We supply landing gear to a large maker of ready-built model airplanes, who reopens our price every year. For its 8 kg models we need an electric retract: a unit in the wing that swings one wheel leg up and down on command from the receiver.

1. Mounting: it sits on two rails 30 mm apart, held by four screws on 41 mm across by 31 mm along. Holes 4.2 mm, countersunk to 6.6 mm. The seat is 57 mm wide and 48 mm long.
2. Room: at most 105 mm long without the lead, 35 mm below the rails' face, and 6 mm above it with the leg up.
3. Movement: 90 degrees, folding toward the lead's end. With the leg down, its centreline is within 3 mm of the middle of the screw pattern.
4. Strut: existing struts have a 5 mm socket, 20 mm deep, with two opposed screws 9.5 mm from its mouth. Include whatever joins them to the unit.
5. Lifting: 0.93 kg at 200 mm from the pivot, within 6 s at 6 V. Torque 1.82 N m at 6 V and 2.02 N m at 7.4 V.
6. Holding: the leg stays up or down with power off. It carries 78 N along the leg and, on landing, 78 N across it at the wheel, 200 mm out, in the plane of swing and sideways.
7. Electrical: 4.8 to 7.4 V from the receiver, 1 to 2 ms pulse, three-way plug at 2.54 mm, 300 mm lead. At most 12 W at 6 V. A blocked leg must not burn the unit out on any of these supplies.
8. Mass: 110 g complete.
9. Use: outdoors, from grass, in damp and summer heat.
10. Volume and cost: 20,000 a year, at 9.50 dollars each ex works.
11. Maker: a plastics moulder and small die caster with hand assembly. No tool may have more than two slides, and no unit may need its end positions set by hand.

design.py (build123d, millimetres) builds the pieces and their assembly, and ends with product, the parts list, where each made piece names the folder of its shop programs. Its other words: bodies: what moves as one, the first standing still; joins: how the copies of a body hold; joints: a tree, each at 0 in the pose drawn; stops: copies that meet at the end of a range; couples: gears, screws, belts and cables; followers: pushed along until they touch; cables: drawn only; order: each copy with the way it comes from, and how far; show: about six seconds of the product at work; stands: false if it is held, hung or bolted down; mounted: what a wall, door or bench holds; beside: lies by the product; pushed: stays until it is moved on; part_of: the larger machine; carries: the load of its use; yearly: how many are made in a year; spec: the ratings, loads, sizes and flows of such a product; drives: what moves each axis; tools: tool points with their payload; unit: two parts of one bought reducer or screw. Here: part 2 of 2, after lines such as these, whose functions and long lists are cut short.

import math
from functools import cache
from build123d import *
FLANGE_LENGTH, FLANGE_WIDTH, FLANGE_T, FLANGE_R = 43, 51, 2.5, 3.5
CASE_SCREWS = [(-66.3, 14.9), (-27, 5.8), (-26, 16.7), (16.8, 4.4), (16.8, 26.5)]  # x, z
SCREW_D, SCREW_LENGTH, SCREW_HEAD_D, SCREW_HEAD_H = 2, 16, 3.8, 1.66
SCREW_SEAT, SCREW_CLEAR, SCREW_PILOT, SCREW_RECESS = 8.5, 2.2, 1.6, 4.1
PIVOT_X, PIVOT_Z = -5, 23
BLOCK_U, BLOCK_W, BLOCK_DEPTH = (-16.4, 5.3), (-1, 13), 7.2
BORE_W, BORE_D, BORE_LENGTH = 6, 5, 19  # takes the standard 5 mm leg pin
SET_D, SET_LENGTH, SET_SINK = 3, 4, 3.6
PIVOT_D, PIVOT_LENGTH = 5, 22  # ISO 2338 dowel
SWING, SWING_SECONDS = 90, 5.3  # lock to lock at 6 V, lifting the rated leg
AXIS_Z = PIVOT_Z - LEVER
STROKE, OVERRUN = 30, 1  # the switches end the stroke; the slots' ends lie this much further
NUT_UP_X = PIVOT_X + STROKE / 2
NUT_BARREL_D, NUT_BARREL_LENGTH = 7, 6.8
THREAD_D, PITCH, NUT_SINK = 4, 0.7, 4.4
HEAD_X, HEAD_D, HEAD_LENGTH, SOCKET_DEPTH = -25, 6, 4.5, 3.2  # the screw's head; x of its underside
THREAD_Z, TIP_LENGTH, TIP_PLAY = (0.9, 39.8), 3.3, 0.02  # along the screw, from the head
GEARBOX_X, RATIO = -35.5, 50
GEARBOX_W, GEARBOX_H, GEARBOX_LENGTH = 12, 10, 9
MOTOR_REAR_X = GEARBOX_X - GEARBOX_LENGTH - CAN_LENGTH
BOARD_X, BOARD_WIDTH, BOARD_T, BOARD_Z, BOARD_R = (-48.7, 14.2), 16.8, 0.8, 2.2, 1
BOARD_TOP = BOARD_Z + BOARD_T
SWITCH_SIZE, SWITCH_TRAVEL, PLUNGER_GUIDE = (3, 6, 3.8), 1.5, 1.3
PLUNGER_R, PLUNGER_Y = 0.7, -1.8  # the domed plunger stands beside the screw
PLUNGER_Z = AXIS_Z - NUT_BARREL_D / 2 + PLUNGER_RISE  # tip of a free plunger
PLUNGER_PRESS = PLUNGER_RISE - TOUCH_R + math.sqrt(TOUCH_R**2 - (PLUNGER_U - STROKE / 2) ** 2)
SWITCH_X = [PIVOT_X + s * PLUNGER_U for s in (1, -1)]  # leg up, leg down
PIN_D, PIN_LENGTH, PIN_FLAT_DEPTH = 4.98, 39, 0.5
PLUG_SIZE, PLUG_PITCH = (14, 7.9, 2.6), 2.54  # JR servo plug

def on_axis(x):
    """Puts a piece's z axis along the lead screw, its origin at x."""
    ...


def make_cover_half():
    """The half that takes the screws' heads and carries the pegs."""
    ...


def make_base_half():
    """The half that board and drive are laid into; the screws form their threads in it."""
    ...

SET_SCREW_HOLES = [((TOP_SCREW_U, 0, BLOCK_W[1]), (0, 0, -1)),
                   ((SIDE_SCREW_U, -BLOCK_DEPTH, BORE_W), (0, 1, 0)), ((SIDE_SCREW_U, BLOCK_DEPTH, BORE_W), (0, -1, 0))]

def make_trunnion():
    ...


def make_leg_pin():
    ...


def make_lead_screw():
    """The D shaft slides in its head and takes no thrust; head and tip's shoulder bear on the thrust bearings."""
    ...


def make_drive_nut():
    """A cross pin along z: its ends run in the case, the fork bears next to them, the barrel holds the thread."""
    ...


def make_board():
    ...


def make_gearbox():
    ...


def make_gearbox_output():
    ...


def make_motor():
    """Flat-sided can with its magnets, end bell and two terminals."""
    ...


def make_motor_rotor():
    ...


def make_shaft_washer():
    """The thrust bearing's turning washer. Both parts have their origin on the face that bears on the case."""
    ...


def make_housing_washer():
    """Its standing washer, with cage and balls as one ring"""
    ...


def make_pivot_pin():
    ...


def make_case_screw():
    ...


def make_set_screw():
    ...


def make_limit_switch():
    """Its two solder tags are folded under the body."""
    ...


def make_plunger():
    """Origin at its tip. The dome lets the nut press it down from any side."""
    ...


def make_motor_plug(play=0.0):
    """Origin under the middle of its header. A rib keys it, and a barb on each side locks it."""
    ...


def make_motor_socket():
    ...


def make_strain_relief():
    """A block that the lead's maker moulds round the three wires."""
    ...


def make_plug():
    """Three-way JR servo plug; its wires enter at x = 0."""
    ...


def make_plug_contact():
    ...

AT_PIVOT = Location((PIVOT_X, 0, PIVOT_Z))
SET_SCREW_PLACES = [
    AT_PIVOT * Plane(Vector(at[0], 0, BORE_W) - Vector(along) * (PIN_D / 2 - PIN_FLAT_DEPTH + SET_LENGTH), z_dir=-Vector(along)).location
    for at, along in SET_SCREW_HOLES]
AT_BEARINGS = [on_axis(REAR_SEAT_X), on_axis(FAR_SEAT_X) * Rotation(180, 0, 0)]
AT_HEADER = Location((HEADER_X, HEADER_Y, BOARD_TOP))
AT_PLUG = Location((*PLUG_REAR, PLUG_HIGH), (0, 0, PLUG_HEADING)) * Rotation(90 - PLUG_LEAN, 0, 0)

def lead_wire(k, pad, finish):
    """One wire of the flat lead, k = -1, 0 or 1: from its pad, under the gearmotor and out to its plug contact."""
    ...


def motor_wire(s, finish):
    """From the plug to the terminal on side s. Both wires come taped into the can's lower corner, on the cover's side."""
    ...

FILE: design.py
if __name__ == "__main__":
    case_screw, set_screw, contact = make_case_screw(), make_set_screw(), make_plug_contact()
    switch, plunger = make_limit_switch(), make_plunger()
    shaft_washer, housing_washer = make_shaft_washer(), make_housing_washer()
    assembly = Compound(children=[
        Location() * make_base_half(),  # Base half-1
        Location() * make_cover_half(),  # Cover half-1
        *[Location((x, -SCREW_SEAT, z), (90, 0, 0)) * case_screw for x, z in CASE_SCREWS],  # Case screw
        AT_PIVOT * make_trunnion(),  # Trunnion-1
        *[place * set_screw for place in SET_SCREW_PLACES],  # Set screw
        Location((PIVOT_X, PIVOT_LENGTH / 2, PIVOT_Z), (90, 0, 0)) * make_pivot_pin(),  # Pivot pin-1
        on_axis(HEAD_X) * make_lead_screw(),  # Lead screw-1
        Location((NUT_UP_X, 0, AXIS_Z), (90, 0, 0)) * make_drive_nut(),  # Drive nut-1
        *[place * shaft_washer for place in AT_BEARINGS],  # Bearing shaft washer
        *[place * housing_washer for place in AT_BEARINGS],  # Bearing housing washer
        on_axis(GEARBOX_X) * make_gearbox(),  # Gearbox-1
        on_axis(GEARBOX_X) * make_gearbox_output(),  # Gearbox output-1
        on_axis(GEARBOX_X - GEARBOX_LENGTH) * make_motor(),  # Motor-1
        on_axis(GEARBOX_X - GEARBOX_LENGTH) * make_motor_rotor(),  # Motor rotor-1
        Location((0, 0, BOARD_Z)) * make_board(),  # Board-1
        *[Location((x, 0, BOARD_TOP)) * switch for x in SWITCH_X],  # Limit switch
        Location((SWITCH_X[0], PLUNGER_Y, PLUNGER_Z - PLUNGER_PRESS)) * plunger,  # Switch plunger-1
        Location((SWITCH_X[1], PLUNGER_Y, PLUNGER_Z)) * plunger,  # Switch plunger-2
        AT_HEADER * make_motor_socket(),  # Motor socket-1
        AT_HEADER * make_motor_plug(),  # Motor plug-1
        Location() * make_strain_relief(),  # Strain relief-1
        AT_PLUG * make_plug(),  # Plug-1
        *[AT_PLUG * Location((2, y, 0)) * contact for y in (-PLUG_PITCH, 0, PLUG_PITCH)],  # Plug contact
        Location((35, PIN_LENGTH / 2, PIN_D / 2), (90, 0, 0)) * Rotation(0, 0, 45) * make_leg_pin(),  # Leg pin-1
    ])

GEARMOTOR = "030 gear motor with spur gearbox 50:1 and 3 x 9 mm D shaft, 6 V, 3 A and 0.175 N m stalled, 600 rpm"
BEARING = "thrust ball bearing F3-8M, 3 x 8 x 3.5, greased"
SWITCH = "detector switch SPST-NO 6 x 3 x 3.8 with domed plunger, 12 V 0.1 A, closes at 0.4 mm, 1.5 mm travel"
PLUG = "JR servo plug, 3 ways at 2.54 mm, 3 A"
SET_SCREWS = [f"Set screw-{k + 1}" for k in range(len(SET_SCREW_HOLES))]
GEARMOTOR_PARTS = ["Gearbox-1", "Gearbox output-1", "Motor-1", "Motor rotor-1"]
# The airplane's weight, and the longest leg with the heaviest wheel that the drive swings (1.82 N m)
AIRPLANE_NEWTONS, LEG_LENGTH, LEG_KG = 78, 200, 0.93
WHEEL_AT = [PIVOT_X - LEG_LENGTH, 0, PIVOT_Z + BORE_W]

product = {
    "name": "Electric landing gear retract, 8 kg class",
    "yearly": 20000,
    "pieces": {
        "Base half": {"folder": "base_half", "material": "PA6-GF30", "finish": "black plastic"},
        "Cover half": {"folder": "cover_half", "material": "PA6-GF30", "finish": "black plastic"},
        "Trunnion": {"folder": "trunnion", "material": "zinc", "finish": "nickel"},
        "Leg pin": {"folder": "leg_pin", "material": "steel 51CrV4", "finish": "nickel"},
        "Lead screw": {"folder": "lead_screw", "material": "stainless steel 304", "finish": "stainless steel",
                       "threads": [{"male": True, "d": THREAD_D, "pitch": PITCH,
                                    "from": [0, 0, THREAD_Z[1]], "to": [0, 0, THREAD_Z[0]]}]},
        "Drive nut": {"folder": "drive_nut", "material": "brass C360", "finish": "brass",
                      "threads": [{"male": False, "d": THREAD_D, "pitch": PITCH,
                                   "from": [NUT_BARREL_D / 2, 0, 0], "to": [-NUT_BARREL_D / 2, 0, 0]}]},
        "Board": {"folder": "board", "material": "FR4", "finish": "green plastic"},
        "Motor": {"bought": GEARMOTOR, "finish": "zinc steel", "material": "steel", "grams": 7.5},
        "Motor rotor": {"bought": GEARMOTOR, "finish": "copper", "material": "steel", "grams": 3.5},
        "Gearbox": {"bought": GEARMOTOR, "finish": "brass", "material": "brass", "grams": 3},
        "Gearbox output": {"bought": GEARMOTOR, "finish": "steel", "material": "steel", "grams": 0.9},
        "Bearing shaft washer": {"bought": BEARING, "finish": "steel", "material": "steel", "grams": 0.3},
        "Bearing housing washer": {"bought": BEARING, "finish": "steel", "material": "steel", "grams": 0.5},
        "Pivot pin": {"bought": f"ISO2338 {PIVOT_D}x{PIVOT_LENGTH}"},
        "Case screw": {"bought": f"TAPPING {SCREW_D}x{SCREW_LENGTH}"},
        "Set screw": {"bought": f"ISO4026 M{SET_D}x{SET_LENGTH}", "finish": "blackened steel"},
        "Limit switch": {"bought": SWITCH, "finish": "black plastic", "material": "PA6", "grams": 0.15},
        "Switch plunger": {"bought": SWITCH, "finish": "white plastic", "material": "acetal (POM)", "grams": 0.02},
        "Motor socket": {"bought": "Pico-Lock header, 2 ways at 1.5 mm, side entry, 3.5 A", "finish": "black plastic",
                         "material": "PA6", "grams": 0.1},
        "Motor plug": {"bought": "Pico-Lock plug, 2 ways at 1.5 mm, 3.5 A, on the motor's wires", "finish": "black plastic",
                       "material": "PA6", "grams": 0.05},
        "Strain relief": {"bought": "strain relief, moulded on the 300 mm servo lead", "finish": "black plastic",
                          "material": "PVC", "grams": 0.04},
        "Plug": {"bought": PLUG, "finish": "black plastic", "material": "PA6", "grams": 0.25},
        "Plug contact": {"bought": PLUG, "finish": "gold", "material": "brass", "grams": 0.07},
    },
    "bodies": {
        "frame": ["Base half-1"],
        "trunnion": ["Trunnion-1", *SET_SCREWS],
        "nut": ["Drive nut-1"],
        "screw": ["Lead screw-1", "Bearing shaft washer-1", "Bearing shaft washer-2", "Gearbox output-1"],
        "rotor": ["Motor rotor-1"],
        "up plunger": ["Switch plunger-1"],
        "down plunger": ["Switch plunger-2"],
    },
    "joins": [
        ["Pivot pin-1", "Base half-1", "press"], ["Pivot pin-1", "Cover half-1", "press"],
        ["Motor socket-1", "Board-1", "solder"], ["Motor plug-1", "Motor socket-1", "snap"],
        ["Limit switch-1", "Board-1", "solder"], ["Limit switch-2", "Board-1", "solder"],
        # A patch of thread locker keeps each set screw in place; it clamps only once the leg pin is in
        *[[name, "Trunnion-1", "glue"] for name in SET_SCREWS],
    ],
    "joints": [
        {"name": "leg", "type": "hinge", "on": "frame", "moves": "trunnion", "at": [PIVOT_X, 0, PIVOT_Z], "axis": [0, 1, 0],
         "range": [0, SWING]},
        {"name": "nut", "type": "slide", "on": "frame", "moves": "nut", "at": [NUT_UP_X, 0, AXIS_Z], "axis": [-1, 0, 0],
         "range": [0, STROKE]},
        {"name": "screw", "type": "hinge", "on": "frame", "moves": "screw", "at": [HEAD_X, 0, AXIS_Z], "axis": [1, 0, 0]},
        {"name": "rotor", "type": "hinge", "on": "frame", "moves": "rotor", "at": [MOTOR_REAR_X, 0, AXIS_Z], "axis": [1, 0, 0]},
        {"name": "up switch", "type": "slide", "on": "frame", "moves": "up plunger", "at": [SWITCH_X[0], PLUNGER_Y, PLUNGER_Z],
         "axis": [0, 0, 1], "range": [PLUNGER_PRESS - SWITCH_TRAVEL, PLUNGER_PRESS]},
        {"name": "down switch", "type": "slide", "on": "frame", "moves": "down plunger", "at": [SWITCH_X[1], PLUNGER_Y, PLUNGER_Z],
         "axis": [0, 0, 1], "range": [-SWITCH_TRAVEL, 0]},
    ],
    "stops": [{"joint": "leg", "at": 0, "between": ["Trunnion-1", "Base half-1"]},
              {"joint": "leg", "at": SWING, "between": ["Trunnion-1", "Base half-1"]}],
    "couples": [
        {"follows": "screw", "drive": "nut", "ratio": 360 / PITCH, "between": ["Lead screw-1", "Drive nut-1"]},
        {"follows": "rotor", "drive": "screw", "ratio": RATIO, "between": ["Motor rotor-1", "Gearbox output-1"], "unit": True},
    ],
    "followers": [
        {"joint": "leg", "between": ["Trunnion-1", "Drive nut-1"], "pushed": True},
        {"joint": "up switch", "between": ["Switch plunger-1", "Drive nut-1"], "toward": 1},
        {"joint": "down switch", "between": ["Switch plunger-2", "Drive nut-1"], "toward": 1},
    ],
    # The controller's one axis is the leg: 90 degrees, 1.82 N m. The fork's ratio varies, so it is rated at the nut
    # Greased, the thread has a friction of 0.12: 180 N take 0.067 N m and 1.25 A, and give 2.1 N m at the fork's worst angle.
    # The board's limit of 2 A makes 300 N on any supply. Unloaded the stroke takes 5.5, 4.3 and 3.5 s at 4.8, 6 and 7.4 V;
    # lifting the rated leg, which asks 134 N at most, 7.3, 5.3 and 4 s. The speed is that mean at 6 V; at 180 N it is 3.9 mm/s.
    "drives": [{"joint": "nut", "by": ["Motor-1", "Motor rotor-1"], "rated": 180, "peak": 300,
                "speed": round(STROKE / SWING_SECONDS, 1)}],
    # What the drive swings is the modeller's leg and wheel; the 8 kg airplane stands on the lock (see the loads)
    "tools": [{"on": "Trunnion-1", "at": WHEEL_AT, "payload_kg": LEG_KG}],
    # VIN: from the receiver through the lead's red and brown wires, 4.8 to 7.4 V, 0.15 A free and 2 A stalled.
    # +3V3: from the board's regulator U2, 5 mA, for the controller U1 and the switches' pull-ups.
    # Command: a pulse of 1 to 2 ms on the orange wire, to U1.
    # Motor: on the bridge Q1 to Q4 (12 A), through socket J2 and the two thin wires. U1 chops it at 2 A,
    # and stops it after half a second over 1.6 A, which a blocked motor draws even when it is hot and on 4.8 V.
    # Limit switches: soldered to the board, each on an input of U1. There is no brake, encoder, stop button or fan.
    "cables": [
        lead_wire(-1, "ground", "#5e3430 plastic"), lead_wire(0, "supply", "#c8282d plastic"), lead_wire(1, "signal", "#e08a20 plastic"),
        motor_wire(-1, "black plastic"), motor_wire(1, "red plastic"),
    ],
    # The lead comes with plug and strain relief and is soldered to the board first; the gearmotor comes with wires and plug.
    # Grease: 0.3 g of lithium grease with PTFE, NLGI 2, on thread, bearings, nut's pins, slots, pads, fork and pivot.
    # The drive goes in with the nut at mid stroke, clear of both switches, one gripper on the motor and one on the nut.
    "order": [
        {"put": ["Base half-1"]},
        {"group": "board", "steps": [
            {"put": ["Board-1"]},
            {"put": ["Motor socket-1"], "from": [0, 0, 1], "travel": 10},
            {"put": ["Limit switch-1", "Switch plunger-1"], "from": [0, 0, 1], "travel": 10},
            {"put": ["Limit switch-2", "Switch plunger-2"], "from": [0, 0, 1], "travel": 10}]},
        {"put": ["@board"], "from": [0, -1, 0], "travel": 20},
        {"put": ["Strain relief-1"], "from": [0, -1, 0], "travel": 10},
        {"group": "drive", "steps": [
            {"put": GEARMOTOR_PARTS},
            {"put": ["Bearing housing washer-1", "Bearing shaft washer-1"], "from": [1, 0, 0], "travel": 10},
            {"put": ["Lead screw-1"], "from": [1, 0, 0], "travel": 8},
            {"put": ["Drive nut-1"], "from": [1, 0, 0], "travel": 16},
            {"put": ["Bearing housing washer-2", "Bearing shaft washer-2"], "from": [1, 0, 0], "travel": 8}]},
        {"put": ["@drive"], "from": [0, -1, 0], "travel": 25},
        {"put": ["Motor plug-1"], "from": [0, -1, 0], "travel": 8},
        # The trunnion goes in through the window, the pin is pressed through it into the base, and the cover shuts the pin in
        {"group": "trunnion", "steps": [
            {"put": ["Trunnion-1"]},
            *[{"put": [name], "from": [-v for v in way], "travel": 10} for name, (_, way) in zip(SET_SCREWS, SET_SCREW_HOLES)]]},
        {"put": ["@trunnion"], "path": [[-8, 0, 8], [0, 0, 24]]},
        {"put": ["Pivot pin-1"], "from": [0, -1, 0], "travel": 25},
        {"put": ["Cover half-1"], "from": [0, -1, 0], "travel": 15},
        {"put": [f"Case screw-{k + 1}" for k in range(len(CASE_SCREWS))], "from": [0, -1, 0], "travel": 35},
        {"put": ["Plug-1", "Plug contact-1", "Plug contact-2", "Plug contact-3"], "from": [0, 0, 1], "travel": 20},
        {"put": ["Leg pin-1"], "from": [0, -1, 0], "travel": 20},
    ],
    "show": [{"move": {"nut": end}, "seconds": SWING_SECONDS, "steady": True} for end in (STROKE, 0)],
    # The whole airplane, along the leg. With the leg down this presses the trunnion on its stop, the window's end wall.
    "carries": [{"on": ["Trunnion-1"], "newtons": AIRPLANE_NEWTONS, "way": [1, 0, 0]}],
    "stands": False,
    "mounted": ["Base half-1", "Cover half-1"],
    "part_of": "radio-controlled airplane",
    "beside": ["Leg pin-1"],  # in use it sits in the trunnion's bore, under the three set screws
    "spec": {
        "size": [None, FLANGE_WIDTH, PIVOT_Z + BLOCK_W[1]], "grams": 98, "volts": 6, "watts": 12,
        "loads": [
            {"joint": "leg", "newton_metres": 2.02},
            # Landing: the airplane's weight across the leg at the wheel, against the lock and sideways. The down lock
            # mirrors the up lock, so they are stated with the leg as drawn
            *[{"on": "Trunnion-1", "newtons": AIRPLANE_NEWTONS, "way": way, "at": WHEEL_AT} for way in ([0, 0, 1], [0, 1, 0])]],
        "work": [{"drive": "nut", "by": "motor", "out": "leg", "travel": SWING, "newtons": 1820, "rated": 180}],  # N mm at the leg
    },
}
